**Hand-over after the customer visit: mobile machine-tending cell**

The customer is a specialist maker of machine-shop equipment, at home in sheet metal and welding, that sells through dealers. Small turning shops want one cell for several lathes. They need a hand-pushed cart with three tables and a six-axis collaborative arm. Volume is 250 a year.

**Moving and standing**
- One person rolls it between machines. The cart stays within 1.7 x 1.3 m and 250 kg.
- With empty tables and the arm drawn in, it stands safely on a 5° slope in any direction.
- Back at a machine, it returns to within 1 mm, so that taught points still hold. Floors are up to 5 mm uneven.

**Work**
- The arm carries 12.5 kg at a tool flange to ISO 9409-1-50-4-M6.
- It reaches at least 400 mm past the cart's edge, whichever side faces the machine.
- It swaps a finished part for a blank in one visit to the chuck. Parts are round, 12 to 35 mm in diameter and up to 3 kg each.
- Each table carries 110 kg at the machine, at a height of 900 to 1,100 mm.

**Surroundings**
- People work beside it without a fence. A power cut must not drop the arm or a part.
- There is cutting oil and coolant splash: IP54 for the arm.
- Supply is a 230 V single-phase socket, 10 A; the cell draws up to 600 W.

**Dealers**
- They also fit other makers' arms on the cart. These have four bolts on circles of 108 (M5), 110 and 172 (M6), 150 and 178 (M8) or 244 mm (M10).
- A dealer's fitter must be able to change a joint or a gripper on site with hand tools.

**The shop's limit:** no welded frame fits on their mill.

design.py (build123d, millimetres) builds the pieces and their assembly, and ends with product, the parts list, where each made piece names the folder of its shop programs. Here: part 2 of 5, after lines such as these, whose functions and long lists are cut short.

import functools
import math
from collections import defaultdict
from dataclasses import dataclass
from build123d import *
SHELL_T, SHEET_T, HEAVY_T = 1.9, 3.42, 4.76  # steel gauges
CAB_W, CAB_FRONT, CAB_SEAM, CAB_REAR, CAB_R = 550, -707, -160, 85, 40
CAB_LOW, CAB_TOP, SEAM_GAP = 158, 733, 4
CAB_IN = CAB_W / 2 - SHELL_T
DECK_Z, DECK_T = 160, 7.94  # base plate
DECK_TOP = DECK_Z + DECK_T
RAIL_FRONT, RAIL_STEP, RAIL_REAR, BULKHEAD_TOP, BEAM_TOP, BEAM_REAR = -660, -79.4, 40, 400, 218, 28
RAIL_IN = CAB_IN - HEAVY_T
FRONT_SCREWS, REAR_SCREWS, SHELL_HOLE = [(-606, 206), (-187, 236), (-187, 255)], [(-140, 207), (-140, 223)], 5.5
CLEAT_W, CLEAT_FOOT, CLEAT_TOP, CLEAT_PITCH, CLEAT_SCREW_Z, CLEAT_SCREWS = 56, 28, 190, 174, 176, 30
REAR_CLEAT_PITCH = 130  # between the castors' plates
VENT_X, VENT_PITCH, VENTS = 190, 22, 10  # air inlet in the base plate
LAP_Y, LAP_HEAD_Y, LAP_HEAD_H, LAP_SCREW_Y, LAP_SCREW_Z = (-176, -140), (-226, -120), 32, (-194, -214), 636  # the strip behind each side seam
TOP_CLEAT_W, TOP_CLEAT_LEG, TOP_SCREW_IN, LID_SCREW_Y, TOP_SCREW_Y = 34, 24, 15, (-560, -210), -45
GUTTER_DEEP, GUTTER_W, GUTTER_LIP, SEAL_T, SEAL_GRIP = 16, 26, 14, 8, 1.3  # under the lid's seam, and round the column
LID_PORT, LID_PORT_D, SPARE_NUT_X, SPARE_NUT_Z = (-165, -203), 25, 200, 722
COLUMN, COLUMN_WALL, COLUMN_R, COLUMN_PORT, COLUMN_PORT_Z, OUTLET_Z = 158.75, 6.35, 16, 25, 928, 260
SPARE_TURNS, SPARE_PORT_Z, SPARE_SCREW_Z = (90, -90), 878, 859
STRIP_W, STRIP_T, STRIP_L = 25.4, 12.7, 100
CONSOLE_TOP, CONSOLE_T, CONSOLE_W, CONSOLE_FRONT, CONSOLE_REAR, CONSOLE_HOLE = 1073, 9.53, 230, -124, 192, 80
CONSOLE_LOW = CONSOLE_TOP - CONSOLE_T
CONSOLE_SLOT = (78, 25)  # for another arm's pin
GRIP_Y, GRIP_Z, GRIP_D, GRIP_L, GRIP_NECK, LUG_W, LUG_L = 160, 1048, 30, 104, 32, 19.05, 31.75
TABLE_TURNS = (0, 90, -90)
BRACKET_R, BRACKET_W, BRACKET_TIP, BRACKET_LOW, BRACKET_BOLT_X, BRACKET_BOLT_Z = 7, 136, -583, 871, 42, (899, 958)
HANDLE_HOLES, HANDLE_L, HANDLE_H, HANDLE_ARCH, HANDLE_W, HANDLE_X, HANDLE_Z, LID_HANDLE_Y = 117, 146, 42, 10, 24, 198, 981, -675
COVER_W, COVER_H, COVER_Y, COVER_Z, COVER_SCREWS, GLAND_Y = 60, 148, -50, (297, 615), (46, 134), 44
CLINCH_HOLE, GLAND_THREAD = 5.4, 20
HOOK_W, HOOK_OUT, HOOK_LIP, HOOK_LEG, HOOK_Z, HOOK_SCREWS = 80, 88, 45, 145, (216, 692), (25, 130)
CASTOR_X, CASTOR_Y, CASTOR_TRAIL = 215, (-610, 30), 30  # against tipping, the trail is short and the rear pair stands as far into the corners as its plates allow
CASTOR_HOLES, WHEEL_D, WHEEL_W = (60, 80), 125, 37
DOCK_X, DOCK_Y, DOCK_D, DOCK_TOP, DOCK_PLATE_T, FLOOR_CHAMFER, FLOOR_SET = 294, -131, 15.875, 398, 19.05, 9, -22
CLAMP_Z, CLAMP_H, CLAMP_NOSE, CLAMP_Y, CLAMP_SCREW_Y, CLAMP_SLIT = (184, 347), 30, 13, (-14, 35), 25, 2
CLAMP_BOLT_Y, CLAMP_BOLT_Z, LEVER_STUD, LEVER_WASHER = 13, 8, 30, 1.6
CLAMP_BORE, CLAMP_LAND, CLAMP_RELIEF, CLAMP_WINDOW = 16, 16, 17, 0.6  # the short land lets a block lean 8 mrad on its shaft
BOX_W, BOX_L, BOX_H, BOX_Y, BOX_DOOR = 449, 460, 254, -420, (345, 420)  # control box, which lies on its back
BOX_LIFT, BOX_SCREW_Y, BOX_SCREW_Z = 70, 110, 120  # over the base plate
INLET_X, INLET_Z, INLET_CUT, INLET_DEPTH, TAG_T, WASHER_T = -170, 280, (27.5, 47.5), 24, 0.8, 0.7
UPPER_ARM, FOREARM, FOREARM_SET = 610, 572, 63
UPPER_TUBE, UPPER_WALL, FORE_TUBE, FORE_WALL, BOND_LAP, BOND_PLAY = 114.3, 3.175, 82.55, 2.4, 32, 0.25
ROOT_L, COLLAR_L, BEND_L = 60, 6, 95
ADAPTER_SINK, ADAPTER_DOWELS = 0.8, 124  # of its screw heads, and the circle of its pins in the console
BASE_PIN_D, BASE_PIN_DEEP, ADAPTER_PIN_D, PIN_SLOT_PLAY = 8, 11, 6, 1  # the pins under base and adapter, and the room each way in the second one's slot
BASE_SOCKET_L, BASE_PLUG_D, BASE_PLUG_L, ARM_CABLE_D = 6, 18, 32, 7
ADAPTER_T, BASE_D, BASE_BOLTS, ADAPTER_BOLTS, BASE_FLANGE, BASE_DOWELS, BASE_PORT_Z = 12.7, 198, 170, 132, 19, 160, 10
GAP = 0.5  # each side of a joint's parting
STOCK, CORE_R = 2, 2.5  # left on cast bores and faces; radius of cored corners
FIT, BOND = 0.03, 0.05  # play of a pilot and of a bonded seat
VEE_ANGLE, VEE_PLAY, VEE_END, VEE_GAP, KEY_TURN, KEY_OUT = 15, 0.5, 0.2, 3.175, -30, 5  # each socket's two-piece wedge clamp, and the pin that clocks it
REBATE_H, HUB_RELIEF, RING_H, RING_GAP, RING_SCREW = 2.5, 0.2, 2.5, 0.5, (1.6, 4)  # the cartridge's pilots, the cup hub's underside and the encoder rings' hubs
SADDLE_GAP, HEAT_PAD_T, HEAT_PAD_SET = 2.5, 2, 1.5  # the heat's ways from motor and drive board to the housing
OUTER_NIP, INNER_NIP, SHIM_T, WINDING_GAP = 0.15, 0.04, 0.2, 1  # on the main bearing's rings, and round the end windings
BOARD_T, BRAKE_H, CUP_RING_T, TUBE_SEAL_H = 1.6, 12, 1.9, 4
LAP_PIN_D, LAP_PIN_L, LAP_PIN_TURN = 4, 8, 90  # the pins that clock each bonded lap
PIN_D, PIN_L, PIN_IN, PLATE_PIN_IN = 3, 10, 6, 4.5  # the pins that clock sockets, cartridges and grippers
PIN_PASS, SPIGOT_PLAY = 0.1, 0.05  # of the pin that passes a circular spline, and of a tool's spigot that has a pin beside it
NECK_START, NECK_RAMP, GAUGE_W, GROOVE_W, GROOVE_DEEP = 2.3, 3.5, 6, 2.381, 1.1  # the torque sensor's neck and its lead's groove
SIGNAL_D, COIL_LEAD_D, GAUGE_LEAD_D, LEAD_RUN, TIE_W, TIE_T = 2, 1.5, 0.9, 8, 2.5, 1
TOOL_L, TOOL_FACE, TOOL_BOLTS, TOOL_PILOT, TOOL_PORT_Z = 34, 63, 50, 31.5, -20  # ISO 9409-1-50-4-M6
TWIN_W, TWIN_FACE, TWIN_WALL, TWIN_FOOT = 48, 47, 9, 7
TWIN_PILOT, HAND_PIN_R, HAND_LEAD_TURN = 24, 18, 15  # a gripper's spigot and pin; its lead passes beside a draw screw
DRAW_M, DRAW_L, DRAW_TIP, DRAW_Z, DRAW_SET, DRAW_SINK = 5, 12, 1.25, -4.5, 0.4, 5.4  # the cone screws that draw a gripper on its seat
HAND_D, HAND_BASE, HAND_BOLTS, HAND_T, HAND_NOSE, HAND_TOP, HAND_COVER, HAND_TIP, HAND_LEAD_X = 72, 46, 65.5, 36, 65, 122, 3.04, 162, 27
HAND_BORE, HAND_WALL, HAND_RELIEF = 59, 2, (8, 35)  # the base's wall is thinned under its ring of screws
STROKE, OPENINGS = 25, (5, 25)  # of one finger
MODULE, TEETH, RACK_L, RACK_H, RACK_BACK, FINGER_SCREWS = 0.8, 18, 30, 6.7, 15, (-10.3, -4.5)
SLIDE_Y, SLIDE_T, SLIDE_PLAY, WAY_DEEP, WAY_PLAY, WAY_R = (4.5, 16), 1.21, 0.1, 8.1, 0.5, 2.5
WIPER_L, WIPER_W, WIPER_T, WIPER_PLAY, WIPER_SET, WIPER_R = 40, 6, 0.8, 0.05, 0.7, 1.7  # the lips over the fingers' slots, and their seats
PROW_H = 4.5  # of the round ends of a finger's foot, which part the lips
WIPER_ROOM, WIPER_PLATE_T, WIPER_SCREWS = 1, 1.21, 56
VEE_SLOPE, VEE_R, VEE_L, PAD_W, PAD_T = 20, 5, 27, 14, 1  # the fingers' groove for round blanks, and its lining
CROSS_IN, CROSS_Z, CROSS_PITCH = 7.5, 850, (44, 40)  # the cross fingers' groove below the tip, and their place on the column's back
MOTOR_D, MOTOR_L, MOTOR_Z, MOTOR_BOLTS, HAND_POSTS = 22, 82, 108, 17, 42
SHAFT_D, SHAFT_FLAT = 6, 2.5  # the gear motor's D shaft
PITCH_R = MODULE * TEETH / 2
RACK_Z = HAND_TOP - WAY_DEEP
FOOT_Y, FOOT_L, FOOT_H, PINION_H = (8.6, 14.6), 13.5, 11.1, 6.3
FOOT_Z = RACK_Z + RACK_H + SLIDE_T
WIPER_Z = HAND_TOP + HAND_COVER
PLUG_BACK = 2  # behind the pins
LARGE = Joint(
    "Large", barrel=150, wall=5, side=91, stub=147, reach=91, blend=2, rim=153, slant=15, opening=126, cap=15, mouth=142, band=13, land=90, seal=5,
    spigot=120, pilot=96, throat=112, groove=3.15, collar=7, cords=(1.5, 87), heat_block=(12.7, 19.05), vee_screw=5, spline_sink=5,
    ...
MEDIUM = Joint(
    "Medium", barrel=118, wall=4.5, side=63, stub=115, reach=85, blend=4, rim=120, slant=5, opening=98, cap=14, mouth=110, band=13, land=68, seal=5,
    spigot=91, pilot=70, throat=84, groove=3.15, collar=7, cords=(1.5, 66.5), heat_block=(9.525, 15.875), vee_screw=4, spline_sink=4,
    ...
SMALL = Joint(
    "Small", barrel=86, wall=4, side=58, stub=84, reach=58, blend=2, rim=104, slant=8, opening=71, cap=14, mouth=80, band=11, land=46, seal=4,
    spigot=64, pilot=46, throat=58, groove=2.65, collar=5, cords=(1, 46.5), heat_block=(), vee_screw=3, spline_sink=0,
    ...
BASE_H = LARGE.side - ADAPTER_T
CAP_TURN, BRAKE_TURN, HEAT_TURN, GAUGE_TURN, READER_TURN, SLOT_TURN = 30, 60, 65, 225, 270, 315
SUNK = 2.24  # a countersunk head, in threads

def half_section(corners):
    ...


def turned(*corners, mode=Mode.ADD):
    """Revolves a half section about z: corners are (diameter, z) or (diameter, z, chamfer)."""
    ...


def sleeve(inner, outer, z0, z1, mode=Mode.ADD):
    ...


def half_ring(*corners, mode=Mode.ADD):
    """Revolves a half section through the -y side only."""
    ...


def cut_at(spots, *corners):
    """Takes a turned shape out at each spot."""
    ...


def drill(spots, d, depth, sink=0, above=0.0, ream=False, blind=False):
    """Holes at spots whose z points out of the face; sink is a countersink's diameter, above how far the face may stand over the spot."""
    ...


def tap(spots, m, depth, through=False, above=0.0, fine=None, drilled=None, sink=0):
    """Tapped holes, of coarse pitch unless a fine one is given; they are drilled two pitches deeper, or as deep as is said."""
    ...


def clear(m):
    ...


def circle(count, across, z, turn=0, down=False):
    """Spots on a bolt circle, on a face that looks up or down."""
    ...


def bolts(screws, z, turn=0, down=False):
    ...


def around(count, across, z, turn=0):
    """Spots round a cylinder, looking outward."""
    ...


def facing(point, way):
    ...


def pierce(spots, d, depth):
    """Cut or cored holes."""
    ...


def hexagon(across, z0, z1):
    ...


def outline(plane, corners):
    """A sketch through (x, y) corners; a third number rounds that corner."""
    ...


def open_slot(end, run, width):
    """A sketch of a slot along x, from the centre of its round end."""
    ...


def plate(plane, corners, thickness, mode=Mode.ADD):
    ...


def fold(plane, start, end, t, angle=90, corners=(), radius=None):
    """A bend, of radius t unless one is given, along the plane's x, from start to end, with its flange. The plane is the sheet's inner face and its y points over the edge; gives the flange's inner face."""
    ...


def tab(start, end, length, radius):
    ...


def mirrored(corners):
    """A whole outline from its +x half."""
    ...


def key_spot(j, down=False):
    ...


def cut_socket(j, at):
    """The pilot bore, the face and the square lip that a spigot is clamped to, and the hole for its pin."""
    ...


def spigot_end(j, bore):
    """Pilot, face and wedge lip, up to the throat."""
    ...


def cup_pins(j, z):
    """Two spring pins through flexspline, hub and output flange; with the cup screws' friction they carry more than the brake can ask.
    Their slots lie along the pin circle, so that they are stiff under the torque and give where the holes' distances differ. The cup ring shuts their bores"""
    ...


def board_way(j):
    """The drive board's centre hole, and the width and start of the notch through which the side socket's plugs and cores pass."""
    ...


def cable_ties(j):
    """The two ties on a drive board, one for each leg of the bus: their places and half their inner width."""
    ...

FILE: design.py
def make_flexspline(j):
    _, _, pitch, _, boss, bore = j.spline
    with BuildPart() as cup:
        turned((bore, j.z_cup), (boss, j.z_cup), (boss, j.z_cup + 2.4), (pitch - 1, j.z_cup + 2.4, 1), (pitch - 1, j.z_spline), (pitch - 0.1, j.z_spline + 0.5), (pitch - 0.1, j.z_carrier - 0.2),
               (pitch - 2, j.z_carrier - 0.2), (pitch - 2, j.z_cup + 3, 0.7), (bore, j.z_cup + 3))
        pierce(bolts(j.cup_screws, j.z_cup + 3), clear(j.cup_screws[1]), 3)
        pierce(cup_pins(j, j.z_cup + 3), j.cup_pins[0] + FIT, 3)
    return cup.part


def make_wave_generator(j):
    """Its rim centres on the rotor shaft and holds the front bearing's inner ring on its shoulder; its face keeps the tube's seal in."""
    bore, pilot, rim = j.tube[2] - 2, j.front[0] + FIT, j.front[0] + 2.2
    with BuildPart() as wave:
        turned((bore, j.z_spline), (j.spline[2] - 2.1, j.z_spline, 0.5), (j.spline[2] - 2.1, j.z_carrier, 0.5), (rim, j.z_carrier), (rim, j.z_front), (pilot, j.z_front, 0.3), (pilot, j.z_carrier), (bore, j.z_carrier))
        cut_at(bolts(j.wave_screws, j.z_carrier), (0, 0), (clear(j.wave_screws[1]), 0), (clear(j.wave_screws[1]), -j.spline[1]), (0, -j.spline[1]))
    return wave.part


def make_stator(j):
    od, stack, _, gap, _ = j.motor
    with BuildPart() as stator:
        sleeve(gap, od, j.z_motor, j.z_motor + stack)
    return stator.part


def make_windings(j, upper):
    """An end winding; the upper one takes in the Hall sensors, which sit in the stator's slots."""
    _, stack, end, gap, _ = j.motor
    z0, z1 = (j.z_motor + stack, j.z_plate - WINDING_GAP) if upper else (j.z_motor - end, j.z_motor)
    with BuildPart() as winding:
        turned((gap + 1, z0, 1), (j.winding, z0, 1), (j.winding, z1, 1), (gap + 1, z1, 1))
    return winding.part


def make_motor_rotor(j):
    with BuildPart() as rotor:
        sleeve(j.motor[4], j.motor[3] - 1.2, j.z_motor, j.z_motor + j.motor[1])
    return rotor.part


def make_wave_spring(j):
    """Three waves, squeezed to half their free height; drawn 0.1 into each face that they press."""
    bore, t, high, _ = j.washer
    mid, wide = j.z_rear + j.rear[2] + high / 2, (j.rear[1] - 0.4 - bore) / 2
    strip = Plane.XZ * Pos((bore + wide) / 2, 0) * Rectangle(wide, t)
    with BuildPart() as spring:
        wave = loft([Rot(0, 0, turn) * Pos(0, 0, mid + ((high - t) / 2 + 0.1) * math.cos(math.radians(3 * turn))) * strip for turn in range(0, 121, 15)], mode=Mode.PRIVATE)
        with PolarLocations(0, 3):
            add(wave)
    return spring.part


def make_edge_bush(j):
    """Keeps the bus's cores off the cable tube's rim."""
    bore, top = j.tube[1] - 1, j.z_tube + 0.8
    with BuildPart() as bush:
        turned((bore, j.z_tube - 5), (j.tube[1] + 0.08, j.z_tube - 5, 0.3), (j.tube[1] + 0.08, j.z_tube), (j.tube[0], j.z_tube), (j.tube[0], top), (bore, top))
        fillet(bush.edges().group_by(Axis.Z)[-1].sort_by(SortBy.RADIUS)[0], 0.7)
    return bush.part


def make_cable_tie(j, which):
    """Holds the bus's cores to the board, so that their twist and pull stay out of the contacts."""
    half, top, side = cable_ties(j)[which][1], BOARD_T + (j.bus_plug.height + j.lane) / 2, Plane.YZ.offset(-TIE_W / 2)
    with BuildPart() as tie:
        plate(side, mirrored([(half + TIE_T, -TIE_T, 1), (half + TIE_T, top + TIE_T, 1.5)]), TIE_W)
        plate(side, mirrored([(half, 0), (half, top, 0.5)]), TIE_W, Mode.SUBTRACT)
        plate(side.offset(-0.75), [(-half - 0.5, BOARD_T + 0.5), (-half - 4, BOARD_T + 0.5), (-half - 4, top), (-half - 0.5, top)], TIE_W + 1.5)
    return tie.part


def make_power_plug(plug):
    """The socket's and the plug's housings are drawn as one"""
    with BuildPart() as pair:
        plate(Plane.YZ.offset(-PLUG_BACK), mirrored([(plug.width / 2, 0, 0.5), (plug.width / 2, plug.height, plug.height / 3)]), PLUG_BACK + plug.length)
        with Locations(*[(0, y, 0) for y in plug.ys]):
            Cylinder(plug.hole / 2 - 0.1, BOARD_T + 0.6, align=(Align.CENTER, Align.CENTER, Align.MAX))
    return pair.part


def make_brake_body(j):
    z, hub, disc = j.z_brake, j.rear[0] + 4, j.brake_screws[3] - 5
    with BuildPart() as body:
        turned((hub, z), (j.brake, z), (j.brake, z + BRAKE_H, 0.3), (hub, z + BRAKE_H), (hub, z + 3.6), (disc, z + 3.6), (disc, z + 1.5), (hub, z + 1.5))
        pierce(bolts(j.brake_screws, z + BRAKE_H, BRAKE_TURN), clear(j.brake_screws[1]), BRAKE_H)
    return body.part


def make_brake_disc(j):
    z, hub, disc = j.z_brake, j.rear[0] + 3, j.brake_screws[3] - 6
    with BuildPart() as rotor:
        turned((0, z + 0.5), (hub, z + 0.5), (hub, z + 1.6), (disc, z + 1.6), (disc, z + 3.5), (hub, z + 3.5), (hub, z + 9), (0, z + 9))
        with BuildSketch(Plane.XY.offset(z)):
            Circle((j.rear[0] - 1) / 2)
            Rectangle(j.rear[0], j.flats, mode=Mode.INTERSECT)
        extrude(amount=BRAKE_H, mode=Mode.SUBTRACT)
    return rotor.part


def ring_screws(j, output, out=0):
    """The set screws of an encoder ring, from their tips outward: on the cable tube, or on the rotor shaft's flats."""
    if output:
        return around(4, j.tube[0] - 0.01 + 2 * out, j.z_tube - RING_H / 2)[:2]
    return around(2, j.flats - BOND + 2 * out, j.z_ring + RING_H / 2, 90)


def make_encoder_ring(j, output):
    """A magnetic track on a hub with two set screws; it comes off whole."""
    bore, od, top = (j.tube[0] + 0.02, j.rings[0], j.z_tube) if output else (j.rear[0] - 2, j.rings[1], j.z_ring + RING_H)
    with BuildPart() as ring:
        sleeve(bore, od, top - RING_H, top)
        cut_at(ring_screws(j, output), (0, -1), (RING_SCREW[0], -1), (RING_SCREW[0], od / 2), (0, od / 2))
    return ring.part


def make_o_ring(bore, cord):
    with BuildPart() as ring:
        Torus((bore + cord) / 2, cord / 2)
    return ring.part


def make_gap_filler(j):
    """Cures soft between cartridge and saddle: it carries heat, and no torque past the sensor."""
    with BuildPart() as filler:
        half_ring((j.shell, j.z_carrier), (j.saddle, j.z_carrier), (j.saddle, j.z_saddle), (j.shell, j.z_saddle))
    return filler.part


def make_heat_pad(j):
    """Drawn free: the board squeezes it by a quarter."""
    with BuildPart() as pad:
        Box(*j.heat_block, HEAT_PAD_T, align=(Align.CENTER, Align.CENTER, Align.MIN))
    return pad.part


def make_encoder_reader(j):
    """Two read heads in one block under the board, 0.4 over each ring."""
    r0, r1, r2 = board_way(j)[0] / 2 + 0.6, j.rings[0] / 2 + 0.6, j.rings[1] / 2
    with BuildPart() as reader:
        plate(Plane.XZ.offset(-3), [(r0, j.z_board), (r0, j.z_tube + 0.4), (r1, j.z_tube + 0.4), (r1, j.z_ring + RING_H + 0.4), (r2, j.z_ring + RING_H + 0.4), (r2, j.z_board)], 6)
    return reader.part


def make_torque_gauge(j):
    """Four shear rosettes on a strip round the neck: at 90 degrees from each other they cancel bending and the wave generator's oval."""
    band = lambda t: half_section([(j.neck, j.z_gauge), (j.neck + 2 * t, j.z_gauge), (j.neck + 2 * t, j.z_gauge + GAUGE_W), (j.neck, j.z_gauge + GAUGE_W)])
    with BuildPart() as gauge:
        revolve(band(0.2), Axis.Z, 280)
        rosette = revolve(band(0.5), Axis.Z, 10, mode=Mode.PRIVATE)
        with PolarLocations(0, 4):
            add(rosette)
    return gauge.part


def make_standoff(length, stud):
    with BuildPart() as post:
        hexagon(5.5, 0, length)
        sleeve(0, 3, -stud, 0)
        sleeve(0, 3, length - 6, length, mode=Mode.SUBTRACT)
    return post.part


# ---------------------------------------------------------------- links
def base_port():
    return facing((-BASE_D / 2, 0, BASE_PORT_Z), (-1, 0, 0))


def adapter_dowels(z):
    return circle(2, ADAPTER_DOWELS, z, -22.5)


def pin_seats(spots, d, depth, blind=False):
    """A reamed hole for one pin, and for the other a slot of the same width that points at it: it clocks the piece and leaves the pins' distance free"""
    hole, slot = spots
    drill([hole], d + FIT, depth, ream=True, blind=blind)
    extrude(Plane(slot) * open_slot(-PIN_SLOT_PLAY, 2 * PIN_SLOT_PLAY, d + FIT), -depth, mode=Mode.SUBTRACT)


def adapter_blank():
    with BuildPart() as blank:
        sleeve(CONSOLE_HOLE, BASE_D, 0, ADAPTER_T)
    return blank.part


def make_adapter_plate():
    with BuildPart() as adapter:
        add(adapter_blank())
        drill(circle(4, ADAPTER_BOLTS, ADAPTER_T - ADAPTER_SINK), clear(8), ADAPTER_T - ADAPTER_SINK, sink=SUNK * 8 + 0.1, above=ADAPTER_SINK)
        tap(circle(4, BASE_BOLTS, ADAPTER_T, 45), 8, ADAPTER_T, through=True)
        drill(circle(2, BASE_DOWELS, ADAPTER_T, 90), BASE_PIN_D, ADAPTER_T, ream=True)
        pin_seats(adapter_dowels(ADAPTER_T), ADAPTER_PIN_D, ADAPTER_T)
    return adapter.part


def make_arm_base():
    j, r, top, bore = LARGE, BASE_D / 2, BASE_H + LARGE.z_split, LARGE.pilot / 2
    with BuildPart() as base:
        with BuildSketch(Plane.XZ):
            with BuildLine():
                neck, foot = (j.stub / 2, 56), (r - 10, BASE_FLANGE + 3)
                Polyline(neck, (j.stub / 2, top), (bore, top), (bore, 58), (66, 48), (66, 0), (r, 0), (r, BASE_FLANGE - 1), (r - 2, BASE_FLANGE + 1), foot)
                TangentArc(neck, foot, tangent=(0, -1))
            make_face()
        revolve(axis=Axis.Z)
        cut_socket(j, Pos(0, 0, BASE_H))
        drill(circle(4, BASE_BOLTS, 13, 45), 14, 0.1, above=32)
        drill(circle(4, BASE_BOLTS, 13, 45), clear(8), 13)
        pin_seats(circle(2, BASE_DOWELS, 0, 90, down=True), BASE_PIN_D, BASE_PIN_DEEP, blind=True)
        tap([base_port()], 16, 11, fine=1.5, drilled=r - 65)  # for a panel socket with an M16 x 1.5 thread
    return base.part


def sleeve_end(tube, wall, z):
    """The bonded sleeve inside an arm tube that starts at z."""
    d = tube - 2 * wall - BOND_PLAY
    return [(tube, z), (d, z), (d, z + BOND_LAP, 0.8), (d - 7, z + BOND_LAP, 0.5)]


def lap_pin(d, z, turn=LAP_PIN_TURN):
    """A pin through tube and sleeve in the middle of a bonded lap. A tube's two holes lie in line, which sets the link's joint axes parallel."""
    return around(1, d, z + BOND_LAP / 2, turn)

def make_upper_arm_root():
    j, bore = LARGE, LARGE.pilot - 9
    with BuildPart() as root:
        end = sleeve_end(UPPER_TUBE, UPPER_WALL, ROOT_L)
        turned(*spigot_end(j, bore), (j.throat, GAP), (j.stub, GAP, 0.5), (j.stub, 25, 4), (UPPER_TUBE + 6, 48, 4), *end, (end[-1][0], 8), (bore, -2))
        drill(key_spot(j, down=True), PIN_D, PIN_L - KEY_OUT + 0.5, ream=True, blind=True)
        drill(lap_pin(end[1][0], ROOT_L), LAP_PIN_D, 4, ream=True)
    return root.part


def make_tube_end(j, tube, wall, pin_turn=LAP_PIN_TURN):
    """Joins an arm tube to the side socket of the joint that it carries."""
    bore = j.pilot - 9
    with BuildPart() as end:
        lap = sleeve_end(tube, wall, COLLAR_L)
        turned(*spigot_end(j, bore), (j.throat, GAP), (tube, GAP, 0.3), *lap, (lap[-1][0], COLLAR_L + 6), (bore, GAP))
        drill(key_spot(j, down=True), PIN_D, PIN_L - KEY_OUT + 0.5, ream=True, blind=True)
        drill(lap_pin(lap[1][0], COLLAR_L, pin_turn), LAP_PIN_D, 4, ream=True)
    return end.part


UPPER_TUBE_L = UPPER_ARM - LARGE.reach - ROOT_L - MEDIUM.reach - COLLAR_L
FORE_TUBE_L = FOREARM - BEND_L - SMALL.reach - COLLAR_L


def tube_pins(tube, length):
    return lap_pin(tube, 0) + lap_pin(tube, length - BOND_LAP)


def make_arm_tube(tube, wall, length):
    with BuildPart() as arm:
        sleeve(tube - 2 * wall, tube, 0, length)
        drill(tube_pins(tube, length), LAP_PIN_D + FIT, wall + 0.5, ream=True)
    return arm.part


# The forearm's bend by round sections, each from its inner (y, z) to its outer (y, z).
BEND = [((57.5, -13.5), (-57.5, -13.5)), ((57.7, -15.5), (-56, -36)), ((58.6, -17.5), (-48, -58)), ((60.5, -19.3), (-33, -77)), ((63.5, -20.6), (-12, -91.5)), ((68, -21.3), (13, -100)),
        ((75, -21.7), (40, -103.6)), ((84, -21.7), (67, -104.3)), ((BEND_L, -21.7), (BEND_L, -104.3))]
BEND_END = Pos(0, BEND_L, -FOREARM_SET) * Rot(-90, 0, 0)
BEND_BORE = 66


def bend_body(wall=0.0):
    rounds = []
    for inner, outer in BEND:
        a, b = Vector(0, *inner), Vector(0, *outer)
        rounds.append(Wire.make_circle((a - b).length / 2 - wall, Plane((a + b) / 2, x_dir=a - b, z_dir=(a - b).cross(Vector(1, 0, 0)))))
    return Solid.make_loft(rounds)


def bend_skin(more=0):
    """The outside, with more on its collar and its sleeve."""
    lap = FORE_TUBE - 2 * FORE_WALL - BOND_PLAY + 2 * more
    with BuildPart() as skin:
        add(bend_body())
        sleeve(0, MEDIUM.band_seat + 1.25 * more, BEND[0][0][1], MEDIUM.z_split + more)
        with Locations(BEND_END):
            add(turned((0, 0), (lap, 0), (lap, BOND_LAP + more, 0.8), (0, BOND_LAP + more), mode=Mode.PRIVATE))
    return skin.part


def bend_room(prints=5):
    with BuildPart() as room:
        add(bend_body(MEDIUM.wall))
        split(bisect_by=Plane.XY.offset(MEDIUM.z_band - MEDIUM.collar), keep=Keep.BOTTOM)
        split(bisect_by=Plane(BEND_END).offset(-6), keep=Keep.BOTTOM)
        fillet([edge for face in room.faces().filter_by(GeomType.PLANE) for edge in face.edges()], CORE_R)
        sleeve(0, MEDIUM.pilot - 2 * STOCK - 1, MEDIUM.z_band - MEDIUM.collar - 1, prints)
        with Locations(BEND_END):
            add(sleeve(0, BEND_BORE, -8, BOND_LAP + prints, mode=Mode.PRIVATE))
    return room.part


def make_forearm_bend():
    with BuildPart() as bend:
        add(bend_skin())
        add(bend_room(), mode=Mode.SUBTRACT)
        cut_socket(MEDIUM, Location())
        lap = FORE_TUBE - 2 * FORE_WALL - BOND_PLAY
        drill([BEND_END * spot for spot in lap_pin(lap, 0)], LAP_PIN_D, (lap - BEND_BORE) / 2 + 1, ream=True)
    return bend.part


def tool_ports():
    return around(2, SMALL.stub, TOOL_PORT_Z)


def make_tool_flange():
    j, face = SMALL, -TOOL_L
    with BuildPart() as flange:
        turned((38, j.z_split), (j.stub, j.z_split), (j.stub, face + 6.5, 2), (TOOL_FACE, face + 6.5), (TOOL_FACE, face, 0.5), (TOOL_PILOT, face, 0.5), (TOOL_PILOT, face + 6), (0, face + 6), (0, face + 9), (38, face + 9))
        cut_socket(j, Location())
        tap(circle(4, TOOL_BOLTS, face, 45, down=True), 6, 11)
        drill(circle(1, TOOL_BOLTS, face, 90, down=True), 6, 8, ream=True, blind=True)
        tap(tool_ports(), 10, 13.5, fine=0.75, drilled=j.stub / 2 - 18)  # for M8 panel sockets
    return flange.part


# ---------------------------------------------------------------- grippers
def twin_faces():
    return [Rot(-45, 0, 0) * Pos(0, 0, TWIN_FACE), Rot(0, 0, 180) * Rot(-45, 0, 0) * Pos(0, 0, TWIN_FACE)]


def hand_pin(z):
    return circle(1, 2 * HAND_PIN_R, z, 90)


def hand_board():
    """The frame of a gripper's board and lead in its base."""
    return Rot(0, 0, HAND_LEAD_TURN)


def draw_screws():
    """The heads of two cone screws. Their dimples lie a little nearer the seat, so that they draw the gripper down with 4 kN; three turns back, it lifts off as a closed unit."""
    tip = TWIN_PILOT - FIT - DRAW_SINK + 2 * DRAW_SET + DRAW_TIP
    return around(2, tip + 2 * DRAW_L, DRAW_Z)


def make_twin_bracket():
    apex, half = TWIN_FACE * math.sqrt(2), TWIN_W / 2
    low, inner = apex / 2 - half / math.sqrt(2), apex - TWIN_WALL * math.sqrt(2)
    with BuildPart() as bracket:
        side = Plane.YZ.offset(-half)
        plate(side, mirrored([(TOOL_FACE / 2, 0), (apex - low, low, 2), (low, apex - low, 2)]), TWIN_W)
        plate(side, mirrored([(29, TWIN_FOOT, 5.5), (inner - 16, 16, 5.5), (inner - 42, 42, 5.5)]), TWIN_W, mode=Mode.SUBTRACT)
        sleeve(0, TOOL_PILOT - SPIGOT_PLAY, -4, 0)
        drill(circle(4, TOOL_BOLTS, 0, 45, down=True), clear(6), TWIN_FOOT)
        drill(circle(4, TOOL_BOLTS, 28, 45), 10.5, 0.1, above=28)
        drill(circle(1, TOOL_BOLTS, 0, -90, down=True), 6.03, TWIN_FOOT + 1, ream=True)
        for face in twin_faces():
            drill([face], TWIN_PILOT, TWIN_WALL + 1, ream=True)
            tap([face * spot for spot in around(2, TWIN_W, DRAW_Z)], DRAW_M, (TWIN_W - TWIN_PILOT) / 2 + 0.5, through=True)
            drill([face * spot for spot in hand_pin(0)], PIN_D, PIN_IN + 0.5, ream=True, blind=True)
    return bracket.part


def hand_relief():
    """The corners of the recess in a gripper base's bore."""
    floor, (low, high) = HAND_D - 2 * HAND_WALL, HAND_RELIEF
    return [(HAND_BORE, high), (floor, high - HAND_WALL), (floor, low + HAND_WALL), (HAND_BORE, low)]


def make_gripper_base():
    pilot, tip = TWIN_PILOT - FIT, 0.5 - TWIN_WALL
    with BuildPart() as base:
        turned((0, tip), (pilot, tip, 0.5), (pilot, 0), (HAND_D, 0, 2.5), (HAND_D, HAND_BASE, 0.4), (HAND_BORE, HAND_BASE, 0.5), *hand_relief(), (HAND_BORE, 6), (0, 6))
        drill(around(2, pilot, DRAW_Z + DRAW_SET), 2, 3, sink=DRAW_SINK, blind=True)
        drill(hand_pin(6), PIN_D + FIT, 6, ream=True)
        drill([hand_board() * Pos(HAND_LEAD_X, 0, 0) * Rot(180, 0, 0)], 4, 6)
        tap([hand_board() * spot for spot in circle(2, HAND_POSTS, 6, 45)], 3, 6, through=True)
        tap(circle(8, HAND_BOLTS, HAND_BASE), 3, 7)  # the body goes on at either quarter turn
    return base.part


def gripper_blank():
    """The body as turned."""
    with BuildPart() as blank:
        turned((MOTOR_D + 0.5, HAND_BASE - 2, 0.5), (HAND_BORE - FIT, HAND_BASE - 2, 0.5), (HAND_BORE - FIT, HAND_BASE), (HAND_D, HAND_BASE), (HAND_D, HAND_BASE + 4, 1), (58, HAND_BASE + 4), (48, 66, 3), (48, 76, 4), (68, 100, 4),
               (68, 108, 3), (HAND_NOSE, HAND_TOP), (MOTOR_D + 1, HAND_TOP), (MOTOR_D + 1, MOTOR_Z + 3), (10, MOTOR_Z + 3), (10, MOTOR_Z), (MOTOR_D + 0.5, MOTOR_Z))
    return blank.part


def hand_screws():
    """Three beside each flat of the body."""
    return [spot for turn in (45, 90, 135) for spot in circle(2, HAND_BOLTS, HAND_BASE + 4, turn)]


def grease_ports():
    return around(2, HAND_T, RACK_Z + 2, 90)


def rack_ways():
    """Each rack's closed pocket and the rebate over it, whose walls guide the slide plate: outline and floor."""
    end, spans = (RACK_L + STROKE) / 2 + WAY_PLAY, [(PITCH_R - MODULE - WAY_PLAY, RACK_BACK + 0.05, RACK_Z), (SLIDE_Y[0] - SLIDE_PLAY, SLIDE_Y[1] + SLIDE_PLAY, RACK_Z + RACK_H - SLIDE_PLAY)]
    return [(mirrored([(end, side * near, WAY_R), (end, side * far, WAY_R)]), floor) for side in (1, -1) for near, far, floor in spans]


def make_gripper_body():
    with BuildPart() as body:
        add(gripper_blank())
        with Locations((0, 0, HAND_BASE + 4)), GridLocations(0, HAND_T + 30, 1, 2):
            Box(HAND_D + 2, 30, HAND_TOP, align=(Align.CENTER, Align.CENTER, Align.MIN), mode=Mode.SUBTRACT)
        for corners, floor in rack_ways():
            plate(Plane.XY.offset(floor), corners, HAND_TOP - floor, Mode.SUBTRACT)
        drill(hand_screws(), clear(3), 4)
        drill(circle(2, MOTOR_BOLTS, MOTOR_Z + 3), clear(2.5), 3)
        drill(grease_ports(), 7, 7.5)
        tap(circle(2, 40, HAND_TOP), 3, 8)
        tap(circle(2, WIPER_SCREWS, HAND_TOP), 3, 7)
    return body.part


def nose_section():
    """The outline of the body's top, with the holes for the wiper's screws."""
    with BuildSketch(mode=Mode.PRIVATE) as section:
        Circle(HAND_NOSE / 2)
        Rectangle(HAND_NOSE + 2, HAND_T, mode=Mode.INTERSECT)
        with PolarLocations(WIPER_SCREWS / 2, 2):
            Circle(clear(3) / 2, mode=Mode.SUBTRACT)
    return section.sketch


def foot_paths():
    """The middle of each finger foot's travel."""
    return [Rot(0, 0, turn) * Pos((STROKE - FOOT_L) / 2, sum(FOOT_Y) / 2) for turn in (0, 180)]


def wiper_seats():
    """The outline of the shallow pocket round each slot; it is open to the cover's edge."""
    end, near, far = WIPER_L / 2 + WIPER_R, -WIPER_W - 0.2, WIPER_W + 2 * WIPER_R
    return [outline(Plane(middle), mirrored([(end, near, WIPER_R), (end, far, WIPER_R)])) for middle in foot_paths()]


def cover_blank():
    with BuildPart() as blank:
        with BuildSketch():
            add(nose_section())
            with Locations(*foot_paths()):
                Rectangle(STROKE + FOOT_L + 0.1, FOOT_Y[1] - FOOT_Y[0] + 0.5, mode=Mode.SUBTRACT)
        extrude(amount=HAND_COVER)
    return blank.part


def make_gripper_cover():
    """With the body it makes a T slot for each slide plate; its slots end the fingers' stroke."""
    with BuildPart() as cover:
        add(cover_blank())
        for seat in wiper_seats():
            extrude(Pos(0, 0, HAND_COVER) * seat, WIPER_SET, dir=(0, 0, -1), mode=Mode.SUBTRACT)
        drill(circle(2, 40, HAND_COVER), clear(3), HAND_COVER, sink=SUNK * 3 + 0.1)
    return cover.part


def make_wiper(opening, side):
    """Two rubber lips meet over each slot, and keep chips and coolant out of the rack's way. Drawn as fitted, folded up along the finger's foot; the fold's ramps are left off"""
    half, foot = (FOOT_Y[1] - FOOT_Y[0]) / 2, Pos(opening - STROKE / 2, 0)
    with BuildPart() as wiper:
        with BuildSketch():
            with Locations((0, side * (WIPER_W / 2 + WIPER_PLAY))):
                Rectangle(WIPER_L, WIPER_W)
            with Locations(foot):
                Rectangle(FOOT_L, 2 * (half + WIPER_PLAY), mode=Mode.SUBTRACT)
        extrude(amount=WIPER_T)
        with Locations(foot * Pos(0, side * (half + WIPER_PLAY + WIPER_T / 2), WIPER_T)):
            Box(FOOT_L, WIPER_T, half - WIPER_T / 2, align=(Align.CENTER, Align.CENTER, Align.MIN))
    return wiper.part


def make_wiper_plate():
    """Clamps the wipers' backs in their seats."""
    with BuildPart() as top:
        with BuildSketch():
            add(nose_section())
            with Locations(*foot_paths()):
                RectangleRounded(STROKE + FOOT_L + 2 * WIPER_ROOM, FOOT_Y[1] - FOOT_Y[0] + 2 * WIPER_ROOM, 1, mode=Mode.SUBTRACT)
        extrude(amount=WIPER_PLATE_T)
    return top.part


def vee(half, inward=0):
    """The corners of a finger's groove, seen from the tip, or of its lining's face; the lining's edges reach x = 0."""
    slope = math.radians(VEE_SLOPE)
    root = PAD_W / 2 * math.tan(slope) + (PAD_T - inward) / math.cos(slope)
    return [(root - half * math.tan(slope), -half), (root, 0, VEE_R - inward), (root - half * math.tan(slope), half)]


def finger_sides():
    """The corners of a finger seen from the side: of its blade alone, and with its foot."""
    over = WIPER_Z + WIPER_PLATE_T + 1.9
    blade = [(15, over), (15, over + 8), (8, HAND_TIP, 2), (0, HAND_TIP)]
    return [(0, over), *blade], [(-FOOT_L, FOOT_Z), (0, FOOT_Z), (0, over, 1.6), *blade, (0, FOOT_Z + FOOT_H, 1.6), (-FOOT_L, FOOT_Z + FOOT_H)]


def finger_groove(across):
    """Where a finger's groove starts, and how far it runs: down from the tip, or across the blade."""
    if across:
        return Plane((0, FOOT_Y[1], HAND_TIP - CROSS_IN), x_dir=(1, 0, 0), z_dir=(0, -1, 0)), FOOT_Y[1] + 8
    return Plane.XY.offset(HAND_TIP), -VEE_L


def make_finger(across=False):
    """Drawn closed: the blade grips at x = 0, and the foot reaches through the cover to the slide plate. Cross fingers hold long bars near the middle."""
    (blade, whole), back, (groove, run) = finger_sides(), Plane.XZ.offset(-FOOT_Y[1]), finger_groove(across)
    with BuildPart() as finger:
        plate(back, blade, FOOT_Y[1] + 8)
        plate(back, whole, FOOT_Y[1] - FOOT_Y[0])
        plate(groove, vee(PAD_W), run, Mode.SUBTRACT)
        with BuildSketch(Plane.XY.offset(FOOT_Z)), Locations((-FOOT_L / 2, sum(FOOT_Y) / 2)):
            Rectangle(FOOT_L + 2, FOOT_Y[1] - FOOT_Y[0] + 2)
            SlotOverall(FOOT_L, FOOT_Y[1] - FOOT_Y[0], mode=Mode.SUBTRACT)
        extrude(amount=PROW_H, mode=Mode.SUBTRACT)
        drill([Pos(x, sum(FOOT_Y) / 2, FOOT_Z) * Rot(180, 0, 0) for x in FINGER_SCREWS], clear(3), FOOT_H)
    return finger.part


def make_finger_pad(across=False):
    groove, run = finger_groove(across)
    end = math.copysign(0.5, run)
    with BuildPart() as pad:
        plate(groove.offset(end), vee(PAD_W / 2) + vee(PAD_W / 2, PAD_T)[::-1], run - 2 * end)
    return pad.part


def make_slide_plate():
    """Clamped between rack and finger. It runs under both edges of the cover's slot, and between the rebate's walls, so that the rack's teeth touch nothing but the pinion."""
    with BuildPart() as slide:
        with BuildSketch(), Locations((-STROKE / 2, sum(SLIDE_Y) / 2)):
            RectangleRounded(RACK_L, SLIDE_Y[1] - SLIDE_Y[0], WAY_R)
        extrude(amount=SLIDE_T)
        pierce([Pos(x, sum(FOOT_Y) / 2, SLIDE_T) for x in FINGER_SCREWS], clear(3), SLIDE_T)
    return slide.part


def rack_outline():
    near, far, tips = (RACK_L - STROKE) / 2, -(RACK_L + STROKE) / 2, PITCH_R - MODULE
    return [(far, tips), (near, tips), (near, RACK_BACK, WAY_R), (far, RACK_BACK, WAY_R)]


def rack_gaps():
    """The middle of each gap; the two outermost are cut in half by the rack's ends."""
    (far, _), (near, _), *_ = rack_outline()
    return [k * math.pi * MODULE for k in range(round(far / math.pi / MODULE), round(near / math.pi / MODULE) + 1)]


def make_rack():
    """Drawn with the finger closed; a gap faces the pinion."""
    lean, half = math.tan(math.radians(20)), math.pi * MODULE / 4 + 0.03
    with BuildPart() as rack:
        with BuildSketch():
            add(outline(Plane.XY, rack_outline()))
            with Locations(*[(x, PITCH_R) for x in rack_gaps()]):
                Polygon(*mirrored([(half + 1.5 * MODULE * lean, -1.5 * MODULE), (half - 1.25 * MODULE * lean, 1.25 * MODULE)]), align=None, mode=Mode.SUBTRACT)
        extrude(amount=RACK_H)
        tap([Pos(x, sum(FOOT_Y) / 2, RACK_H) for x in FINGER_SCREWS], 3, RACK_H, through=True)
    return rack.part


def flatted(play=0):
    """The section of the gear motor's shaft."""
    with BuildSketch(mode=Mode.PRIVATE) as section:
        Circle((SHAFT_D - play) / 2)
        split(bisect_by=Plane.YZ.offset(SHAFT_FLAT - play / 2), keep=Keep.BOTTOM)
    return section.sketch


def pinion_blank():
    with BuildPart() as blank:
        turned((2 * SHAFT_FLAT, 0), (2 * (PITCH_R + MODULE), 0, 0.3), (2 * (PITCH_R + MODULE), PINION_H, 0.3), (2 * SHAFT_FLAT, PINION_H))
    return blank.part


def make_pinion():
    base, pressure = PITCH_R * math.cos(math.radians(20)), math.radians(20)

    def flank(r, side, turn):
        roll = math.acos(min(base / r, 1))
        a = turn + side * ((math.pi / 2 - 0.06 / MODULE) / TEETH + math.tan(pressure) - pressure - math.tan(roll) + roll)
        return r * math.cos(a), r * math.sin(a)

    root, radii = PITCH_R - 1.25 * MODULE, (base, PITCH_R, PITCH_R + MODULE + 0.1)
    with BuildPart() as pinion:
        with BuildSketch():
            with BuildLine():
                for k in range(TEETH):
                    turn = 2 * math.pi * k / TEETH
                    for side in (-1, 1):
                        Line(flank(root, side, turn), flank(base, side, turn))
                        ThreePointArc(*[flank(r, side, turn) for r in radii])
                    Line(flank(radii[2], -1, turn), flank(radii[2], 1, turn))
                    Line(flank(root, 1, turn), flank(root, -1, turn + 2 * math.pi / TEETH))
            make_face()
        extrude(amount=PINION_H)
        add(pinion_blank(), mode=Mode.INTERSECT)
        extrude(flatted(), PINION_H, mode=Mode.SUBTRACT)
    return pinion.part


def make_gripper_board():
    with BuildPart() as board:
        with BuildSketch():
            Circle(25)
            with Locations((HAND_LEAD_X, 0)):
                SlotOverall(11, 5, mode=Mode.SUBTRACT)
            with PolarLocations(HAND_POSTS / 2, 2, 45):
                Circle(1.6, mode=Mode.SUBTRACT)
        extrude(amount=BOARD_T)
    return board.part


def make_gear_motor():
    with BuildPart() as motor:
        turned((0, -MOTOR_L), (MOTOR_D, -MOTOR_L, 0.5), (MOTOR_D, 0, 0.3), (9.95, 0), (9.95, 2), (6.1, 2), (6.1, -10), (0, -10))
        cut_at(circle(2, MOTOR_BOLTS, 0), (0, 0), (2.5, 0), (2.5, -6), (0, -6))
    return motor.part


def make_gear_motor_shaft():
    with BuildPart() as shaft:
        turned((0, -9.9), (SHAFT_D - FIT, -9.9), (SHAFT_D - FIT, 3), (0, 3))
        extrude(Pos(0, 0, 3) * flatted(FIT), 10.5)
    return shaft.part


def make_tool_socket():
    """An M8 socket, with its angled plug drawn as a stub"""
    with BuildPart() as socket:
        turned((0, -12), (10, -12, 0.5), (10, 0), (13, 0), (13, 3, 0.4), (11, 3), (11, 9, 1.5), (0, 9))
    return socket.part


def make_base_socket():
    with BuildPart() as socket:
        turned((0, -9), (16, -9, 0.7), (16, 0), (19, 0), (19, 1), (15, 1), (15, BASE_SOCKET_L + 7), (0, BASE_SOCKET_L + 7))
        hexagon(18, 1, BASE_SOCKET_L - 1)
    return socket.part


def make_base_plug():
    d, length = BASE_PLUG_D, BASE_PLUG_L
    with BuildPart() as plug:
        turned((15, 0), (d, 0, 0.5), (d, 12, 0.5), (d - 2, 12), (d - 2, 22), (ARM_CABLE_D + 3, length), (0, length), (0, 7), (15, 7))
    return plug.part


def make_gland(thread, across, height, cable):
    """A cable gland on its sealing ring, tightened on its cable."""
    with BuildPart() as gland:
        turned((0, -7), (thread, -7, 0.7), (thread, 0), (across, 0), (across, 1), (across - 1, 1), (across - 1, height, 3), (0, height))
        hexagon(across, 1, 5)
        hexagon(across, 6, 0.64 * height)
        sleeve(0, cable + 0.2, -7, height, mode=Mode.SUBTRACT)
    return gland.part


def make_plug(shank, head, length, bore=0):
    """A grommet, or with no bore a blind plug."""
    with BuildPart() as plug:
        turned((bore, -length), (shank, -length, 0.3), (shank, 0), (head, 0), (head, 1.2 + bore / 15, 0.6), (bore, 1.2 + bore / 15))
    return plug.part


# ---------------------------------------------------------------- cart frame
def on_side(points, side=1, x=CAB_W / 2):
    return [facing((side * x, y, z), (side, 0, 0)) for y, z in points]


def on_rear(points, y=CAB_REAR):
    return [facing((x, y, z), (0, 1, 0)) for x, z in points]


def grid(dx, dy, z=0):
    return [Pos(sx * dx / 2, sy * dy / 2, z) for sx in (-1, 1) for sy in (-1, 1)]


CASTORS = [Pos(side * CASTOR_X, y, 0) * Rot(0, 0, 90 - 90 * side) for y in CASTOR_Y for side in (1, -1)]
CLEATS = [*(Pos(k * CLEAT_PITCH, CAB_FRONT + SHELL_T, 0) for k in (-1, 0, 1)), *(Pos(k * REAR_CLEAT_PITCH, CAB_REAR - SHELL_T, 0) * Rot(0, 0, 180) for k in (-1, 1))]
BOX_BRACKETS = [Pos(0, BOX_Y, DECK_TOP) * Rot(0, 0, turn) * Pos(BOX_W / 2, 0, 0) for turn in (0, 180)]
CASTOR_BOLTS = [castor * spot for castor in CASTORS for spot in grid(*CASTOR_HOLES)]
BOX_FEET = [Pos(22, y, 0) for y in (-BOX_SCREW_Y, BOX_SCREW_Y)]
BOX_SIDES = [facing((0, y, BOX_SCREW_Z), (1, 0, 0)) for y in (-BOX_SCREW_Y, BOX_SCREW_Y)]
EARTH = Pos(INLET_X, -200, DECK_TOP)
BULKHEAD_Y = -COLUMN / 2 - SHEET_T
CLAMP_BOLTS = [(DOCK_Y + CLAMP_BOLT_Y, z + dz) for z in CLAMP_Z for dz in (-CLAMP_BOLT_Z, CLAMP_BOLT_Z)]
MAINS_GATE = facing((INLET_X, BULKHEAD_Y, INLET_Z), (0, -1, 0))


def make_base_plate():
    with BuildPart() as deck:
        with BuildSketch(Plane.XY.offset(DECK_Z)):
            with Locations((0, (CAB_FRONT + CAB_REAR) / 2)):
                RectangleRounded(2 * CAB_IN - 0.6, CAB_REAR - CAB_FRONT - 2 * SHELL_T - 0.6, CAB_R - SHELL_T)
            with Locations(*CLEATS):
                RectangleRounded(CLEAT_W + 4, 4 * HEAVY_T + 1, 2, mode=Mode.SUBTRACT)
            with Locations((0, BOX_Y)), GridLocations(2 * VENT_X, VENT_PITCH, 2, VENTS):
                SlotOverall(50, 9, mode=Mode.SUBTRACT)
        extrude(amount=DECK_T)
        tap([spot * Pos(0, 0, DECK_TOP) for spot in CASTOR_BOLTS], 8, DECK_T, through=True)
        tap([EARTH, *(at * spot for at in BOX_BRACKETS for spot in BOX_FEET)], 6, DECK_T, through=True)
    return deck.part


def make_side_rail():
    """Spans from castor to castor, and takes the docking clamps' load"""
    with BuildPart() as rail:
        plate(Plane.YZ, [(RAIL_FRONT, DECK_TOP), (RAIL_REAR, DECK_TOP), (RAIL_REAR, BEAM_TOP, 8), (RAIL_STEP, BEAM_TOP, 3), (RAIL_STEP, BULKHEAD_TOP, 3), (CAB_SEAM - 10, BULKHEAD_TOP, 20), (-290, 275, 100), (RAIL_FRONT, 222, 8)], -HEAVY_T)
        pierce(on_side(CLAMP_BOLTS, x=0), clear(6), HEAVY_T)
        tap(on_side(FRONT_SCREWS + REAR_SCREWS, x=0), 4, HEAVY_T, through=True)
    return rail.part


def make_cross_beam():
    """With base plate and bulkhead a closed box, which leads the column's pitching moment into a rail"""
    t, half = SHEET_T, (RAIL_IN - COLUMN / 2) / 2
    with BuildPart() as beam:
        top = Plane((0, BEAM_REAR - 2 * t, BEAM_TOP - t), x_dir=(-1, 0, 0), z_dir=(0, 0, -1))
        plate(top, mirrored([(half, 0), (half, 2 * t - BEAM_REAR - COLUMN / 2)]), -t)
        fold(top, -half, half, t, corners=mirrored([(half, 0), (half, BEAM_TOP - 2 * t - DECK_TOP)]))
    return beam.part


def cleat_screws(y=0):
    return [facing((x, y, CLEAT_SCREW_Z), (0, -1, 0)) for x in (-CLEAT_SCREWS / 2, CLEAT_SCREWS / 2)]


def make_shell_cleat():
    t, half = HEAVY_T, CLEAT_W / 2
    with BuildPart() as cleat:
        foot = Plane((0, 2 * t, DECK_Z), x_dir=(-1, 0, 0), z_dir=(0, 0, 1))
        plate(foot, tab(-half, half, 2 * t - CLEAT_FOOT, 3), -t)
        fold(foot, -half, half, t, corners=tab(-half, half, CLEAT_TOP - DECK_Z - t, 3))
        tap(cleat_screws(), 4, t, through=True)
    return cleat.part


def make_bulkhead():
    """Leads the column's rolling moment into the rails"""
    with BuildPart() as bulkhead:
        plate(Plane.XZ.offset(-BULKHEAD_Y), mirrored([(RAIL_IN, DECK_TOP), (RAIL_IN, BULKHEAD_TOP)]), -SHEET_T)
        pierce(on_rear([(0, OUTLET_Z)], BULKHEAD_Y + SHEET_T), 2 * COLUMN_PORT, SHEET_T)
        pierce([MAINS_GATE], COLUMN_PORT, SHEET_T)
    return bulkhead.part


def column_face(turn, x, z):
    return Rot(0, 0, turn) * facing((x, -COLUMN / 2, z), (0, -1, 0))


def bracket_bolts():
    return [(x, z) for x in (-BRACKET_BOLT_X, BRACKET_BOLT_X) for z in BRACKET_BOLT_Z]


COLUMN_PORTS = [column_face(0, 0, OUTLET_Z), *(column_face(turn, 0, COLUMN_PORT_Z) for turn in TABLE_TURNS)]
SPARE_SCREWS = [column_face(0, side * COVER_SCREWS[0] / 2, SPARE_SCREW_Z) for side in (1, -1)]
CROSS_FINGERS = [Plane((0, COLUMN / 2, CROSS_Z), x_dir=(1, 0, 0), z_dir=(0, 1, 0)).location * spot for spot in grid(*CROSS_PITCH, -FOOT_Z)]

def make_port_cover():
    """Shuts a spare cable port in the column; its tongue reaches up between a table bracket's feet."""
    low, high, tongue = SPARE_SCREW_Z - 9, BRACKET_LOW - 2, COLUMN_PORT / 2 + 2
    with BuildPart() as cover:
        plate(Plane.XZ.offset(COLUMN / 2), mirrored([(COVER_W / 2, low, 5), (COVER_W / 2, high, 3), (tongue, high, 2), (tongue, SPARE_PORT_Z + tongue + 2, 5)]), SHELL_T)
        pierce([spot * Pos(0, 0, SHELL_T) for spot in SPARE_SCREWS], clear(4), SHELL_T)
    return cover.part


def make_bolt_strip():
    """Welded inside the column, gives a table bracket's bolts their thread"""
    with BuildPart() as strip:
        with Locations((0, 0, sum(BRACKET_BOLT_Z) / 2)):
            Box(STRIP_W, STRIP_T, STRIP_L, align=(Align.CENTER, Align.MIN, Align.CENTER))
        tap([facing((0, 0, z), (0, -1, 0)) for z in BRACKET_BOLT_Z], 10, STRIP_T, through=True)
    return strip.part


def make_column():
    with BuildPart() as column:
        with BuildSketch(Plane.XY.offset(DECK_TOP)):
            RectangleRounded(COLUMN, COLUMN, COLUMN_R)
            RectangleRounded(COLUMN - 2 * COLUMN_WALL, COLUMN - 2 * COLUMN_WALL, COLUMN_R - COLUMN_WALL, mode=Mode.SUBTRACT)
        extrude(amount=CONSOLE_LOW - DECK_TOP)
        drill([column_face(turn, *spot) for turn in TABLE_TURNS for spot in bracket_bolts()], clear(10), COLUMN_WALL)
        drill(COLUMN_PORTS + [column_face(turn, 0, SPARE_PORT_Z) for turn in SPARE_TURNS], COLUMN_PORT, COLUMN_WALL)
        tap([Rot(0, 0, turn) * spot for turn in SPARE_TURNS for spot in SPARE_SCREWS], 4, COLUMN_WALL, through=True)
        tap([at * Pos(x, sum(FOOT_Y) / 2, FOOT_Z) for at in CROSS_FINGERS for x in FINGER_SCREWS], 3, COLUMN_WALL, through=True)
    return column.part


def make_console():
    half = CONSOLE_W / 2
    with BuildPart() as console:
        with BuildSketch(Plane.XY.offset(CONSOLE_LOW)) as top:
            with BuildLine():
                ThreePointArc((half - 8, CONSOLE_FRONT + 10), (0, CONSOLE_FRONT), (8 - half, CONSOLE_FRONT + 10))
                ThreePointArc((half, CONSOLE_REAR - 12), (0, CONSOLE_REAR), (-half, CONSOLE_REAR - 12))
                for side in (1, -1):
                    Line((side * half, CONSOLE_REAR - 12), (side * half, 0))
                    TangentArc((side * half, 0), (side * (half - 8), CONSOLE_FRONT + 10), tangent=(0, -1))
            make_face()
            fillet([v for v in top.vertices() if abs(v.Y) > 1], 6)
            Circle(CONSOLE_HOLE / 2, mode=Mode.SUBTRACT)
            with Locations((-50, 115), (50, 115)):
                Circle(6.5, mode=Mode.SUBTRACT)
            with Locations(CONSOLE_SLOT):
                SlotOverall(18, 8, rotation=90, mode=Mode.SUBTRACT)
        extrude(amount=CONSOLE_T)
        tap(circle(4, ADAPTER_BOLTS, CONSOLE_TOP), 8, CONSOLE_T, through=True)
        drill(adapter_dowels(CONSOLE_TOP), ADAPTER_PIN_D, CONSOLE_T, ream=True)
        for m, across, turn in ((5, 108, 0), (6, 110, 45), (8, 150, 45), (6, 172, 0), (8, 178, 45), (10, 244, 45)):  # for other arms
            tap(circle(4, across, CONSOLE_TOP, turn), m, CONSOLE_T, through=True)
    return console.part


def make_grip_lug():
    with BuildPart() as lug:
        with Locations((0, 0, CONSOLE_LOW - GRIP_Z)):
            Box(LUG_W, LUG_L, LUG_L, align=(Align.MAX, Align.CENTER, Align.MAX))
        tap([Rot(0, 90, 0)], 10, LUG_W, through=True)
    return lug.part


# ---------------------------------------------------------------- cabinet
def shell_wall(y0, y1):
    """The cabinet's wall between two stations."""
    with BuildSketch(Plane.XY.offset(CAB_LOW)) as wall:
        with Locations((0, (CAB_FRONT + CAB_REAR) / 2)):
            RectangleRounded(CAB_W, CAB_REAR - CAB_FRONT, CAB_R)
            RectangleRounded(2 * CAB_IN, CAB_REAR - CAB_FRONT - 2 * SHELL_T, CAB_R - SHELL_T, mode=Mode.SUBTRACT)
        with Locations((0, (y0 + y1) / 2)):
            Rectangle(CAB_W + 2, y1 - y0, mode=Mode.INTERSECT)
    return wall.sketch


def top_cleats(*ys):
    return [Pos(0, y, CAB_TOP) * Rot(0, 0, turn) * Pos(CAB_IN, 0, 0) for y in ys for turn in (0, 180)]


def top_screws(cleats):
    return [at * Pos(-TOP_SCREW_IN, 0, SHELL_T) for at in cleats]


LAP_SCREWS = [(y, LAP_SCREW_Z) for y in LAP_SCREW_Y]
LID_CLEATS, COVER_CLEATS = [*top_cleats(*LID_SCREW_Y), Pos(0, CAB_FRONT + SHELL_T, CAB_TOP) * Rot(0, 0, -90)], top_cleats(TOP_SCREW_Y)
SPARE_NUTS = [facing((side * SPARE_NUT_X, CAB_FRONT, SPARE_NUT_Z), (0, -1, 0)) for side in (1, -1)]
NOTCH = CAB_REAR - SHELL_T
COVERS = [Plane((side * CAB_W / 2, COVER_Y, z), x_dir=(0, side, 0), z_dir=(side, 0, 0)).location for side in (1, -1) for z in COVER_Z]
HOOKS = [Pos(0, CAB_REAR, HOOK_Z[0]), Pos(0, CAB_REAR, HOOK_Z[1]) * Rot(0, 180, 0)]
HOOK_SPOTS = [facing((x, 0, z), (0, 1, 0)) for x in (-25, 25) for z in HOOK_SCREWS]
INLET = Plane((INLET_X, CAB_REAR, INLET_Z), x_dir=(-1, 0, 0), z_dir=(0, 1, 0)).location
INLET_SCREWS = [Pos(x, 0, 0) for x in (-20, 20)]
EARTH_STUD = Plane((INLET_X - 45, CAB_REAR, INLET_Z + 50), x_dir=(-1, 0, 0), z_dir=(0, -1, 0)).location
CLINCH_SPOTS = [at * spot for at in COVERS for spot in grid(*COVER_SCREWS)] + [at * spot for at in HOOKS for spot in HOOK_SPOTS]


def inlet_section(more=0.0):
    """The cut-out of an IEC 60320 C14 inlet with fuse and switch, with more all round."""
    with BuildSketch(mode=Mode.PRIVATE) as section:
        RectangleRounded(INLET_CUT[0] + 2 * more, INLET_CUT[1] + 2 * more, 2 + more)
    return section.sketch


def make_front_shell():
    with BuildPart() as shell:
        extrude(shell_wall(CAB_FRONT - 1, CAB_SEAM - SEAM_GAP / 2), CAB_TOP - CAB_LOW)
        pierce([spot for side in (1, -1) for spot in on_side(FRONT_SCREWS + LAP_SCREWS, side)], SHELL_HOLE, SHELL_T)
        pierce([at * spot for at in CLEATS[:3] for spot in cleat_screws(-SHELL_T)], SHELL_HOLE, SHELL_T)
        drill(SPARE_NUTS, CLINCH_HOLE, SHELL_T)  # for accessories
    return shell.part


def make_rear_shell():
    with BuildPart() as shell:
        extrude(shell_wall(CAB_SEAM + SEAM_GAP / 2, CAB_REAR + 1), CAB_TOP - CAB_LOW)
        with BuildSketch(Plane.YZ), Locations(*[(DOCK_Y + sum(CLAMP_Y) / 2, z) for z in CLAMP_Z]):  # the docking clamps seat on the rails' bare steel
            RectangleRounded(CLAMP_Y[1] - CLAMP_Y[0] + 2 * CLAMP_WINDOW, CLAMP_H + 2 * CLAMP_WINDOW, CLAMP_WINDOW)
        extrude(amount=CAB_W, both=True, mode=Mode.SUBTRACT)
        pierce(on_side(REAR_SCREWS) + on_side(REAR_SCREWS, -1) + [at * spot for at in CLEATS[3:] for spot in cleat_screws(-SHELL_T)], SHELL_HOLE, SHELL_T)
        for at in COVERS:
            plate(Plane(at), mirrored([(COVER_W / 2 - 14, -58, 5), (COVER_W / 2 - 14, 58, 5)]), -SHELL_T, Mode.SUBTRACT)
        extrude(Plane(INLET) * inlet_section(), -SHELL_T, mode=Mode.SUBTRACT)
        pierce([INLET * spot for spot in INLET_SCREWS], clear(3), SHELL_T)
        drill(CLINCH_SPOTS, CLINCH_HOLE, SHELL_T)
        drill([EARTH_STUD * Rot(180, 0, 0)], 6, SHELL_T)
    return shell.part


def make_shell_tie():
    """Welded in the rear shell: it backs the side seam from the rail up to the gutter, and holds the front shell's top"""
    (front, rear), (nose, tail), low, high = LAP_Y, LAP_HEAD_Y, LAP_SCREW_Z - LAP_HEAD_H / 2, LAP_SCREW_Z + LAP_HEAD_H / 2
    foot, top = BULKHEAD_TOP + 1, CAB_TOP - GUTTER_DEEP - 0.5
    with BuildPart() as tie:
        plate(Plane.YZ, [(front, foot, 3), (rear, foot, 3), (rear, low, 4), (tail, low, 4), (tail, high, 4), (rear, high, 4), (rear, top, 3), (front, top, 3), (front, high, 4), (nose, high, 4), (nose, low, 4), (front, low, 4)], -HEAVY_T)
        tap(on_side(LAP_SCREWS, x=0), 4, HEAVY_T, through=True)
    return tie.part


def make_top_cleat():
    """Welded inside a shell, flush with its top edge; takes a screw of the lid or of the top cover."""
    t, half = SHEET_T, TOP_CLEAT_W / 2
    with BuildPart() as cleat:
        top = Plane((-2 * t, 0, -t), x_dir=(0, 1, 0), z_dir=(0, 0, -1))
        plate(top, tab(-half, half, 2 * t - TOP_CLEAT_LEG, 3), -t)
        fold(top, -half, half, t, corners=tab(-half, half, TOP_CLEAT_LEG - 2 * t, 3))
        tap([Pos(-TOP_SCREW_IN, 0, 0)], 4, t, through=True)
    return cleat.part


def notch_outline(rear):
    return mirrored([(NOTCH, rear), (NOTCH, -NOTCH, COLUMN_R + NOTCH - COLUMN / 2)])


def make_top_cover():
    """Its front edge is folded to a gutter under the seam, which leads drips to the side walls, away from the control box."""
    t, half, rear, edge, reach = SHELL_T, CAB_W / 2 + 1, CAB_REAR + 1, CAB_SEAM + SEAM_GAP / 2 + 2 * SHELL_T, CAB_IN - 0.8
    run = lambda length: mirrored([(reach, 0), (reach, length)])
    with BuildPart() as cover:
        plate(Plane.XY.offset(CAB_TOP), mirrored([(half, edge), (half, rear, CAB_R + 1)]), t)
        plate(Plane.XY.offset(CAB_TOP), notch_outline(rear), t, Mode.SUBTRACT)
        wall = fold(Plane((0, edge, CAB_TOP), x_dir=(1, 0, 0), z_dir=(0, 0, -1)), -reach, reach, t, corners=run(GUTTER_DEEP - 3 * t))
        floor = fold(Plane(wall.location * Pos(0, GUTTER_DEEP - 3 * t, -t) * Rot(0, 180, 0)), -reach, reach, t, corners=run(GUTTER_W - 3 * t))
        fold(Plane(floor.location * Pos(0, GUTTER_W - 3 * t, 0)), -reach, reach, t, corners=tab(-reach, reach, GUTTER_LIP - 2 * t, 2))
        pierce(top_screws(COVER_CLEATS), clear(4), t)
    return cover.part


def make_column_seal():
    """Fills the gap between column, top cover and rear shell. Drawn free: it is squeezed by a quarter"""
    with BuildPart() as seal:
        plate(Plane.XY, notch_outline(NOTCH), -SEAL_T)
        with BuildSketch():
            RectangleRounded(COLUMN - 2 * SEAL_GRIP, COLUMN - 2 * SEAL_GRIP, COLUMN_R - SEAL_GRIP)
        extrude(amount=-SEAL_T, mode=Mode.SUBTRACT)
    return seal.part


def handle_screws():
    return [Pos(x, 0, 0) for x in (-HANDLE_HOLES / 2, HANDLE_HOLES / 2)]


def make_lid():
    t, half = SHELL_T, CAB_W / 2 + 1
    with BuildPart() as lid:
        plate(Plane.XY.offset(CAB_TOP), mirrored([(half, CAB_FRONT - 1, CAB_R + 1), (half, CAB_SEAM - SEAM_GAP / 2, 2)]), t)
        pierce(top_screws(LID_CLEATS), SHELL_HOLE, t)
        pierce([Pos(*LID_PORT, CAB_TOP + t)], LID_PORT_D, t)
        pierce([Pos(0, LID_HANDLE_Y, CAB_TOP + t) * spot for spot in handle_screws()], clear(6), t)
    return lid.part
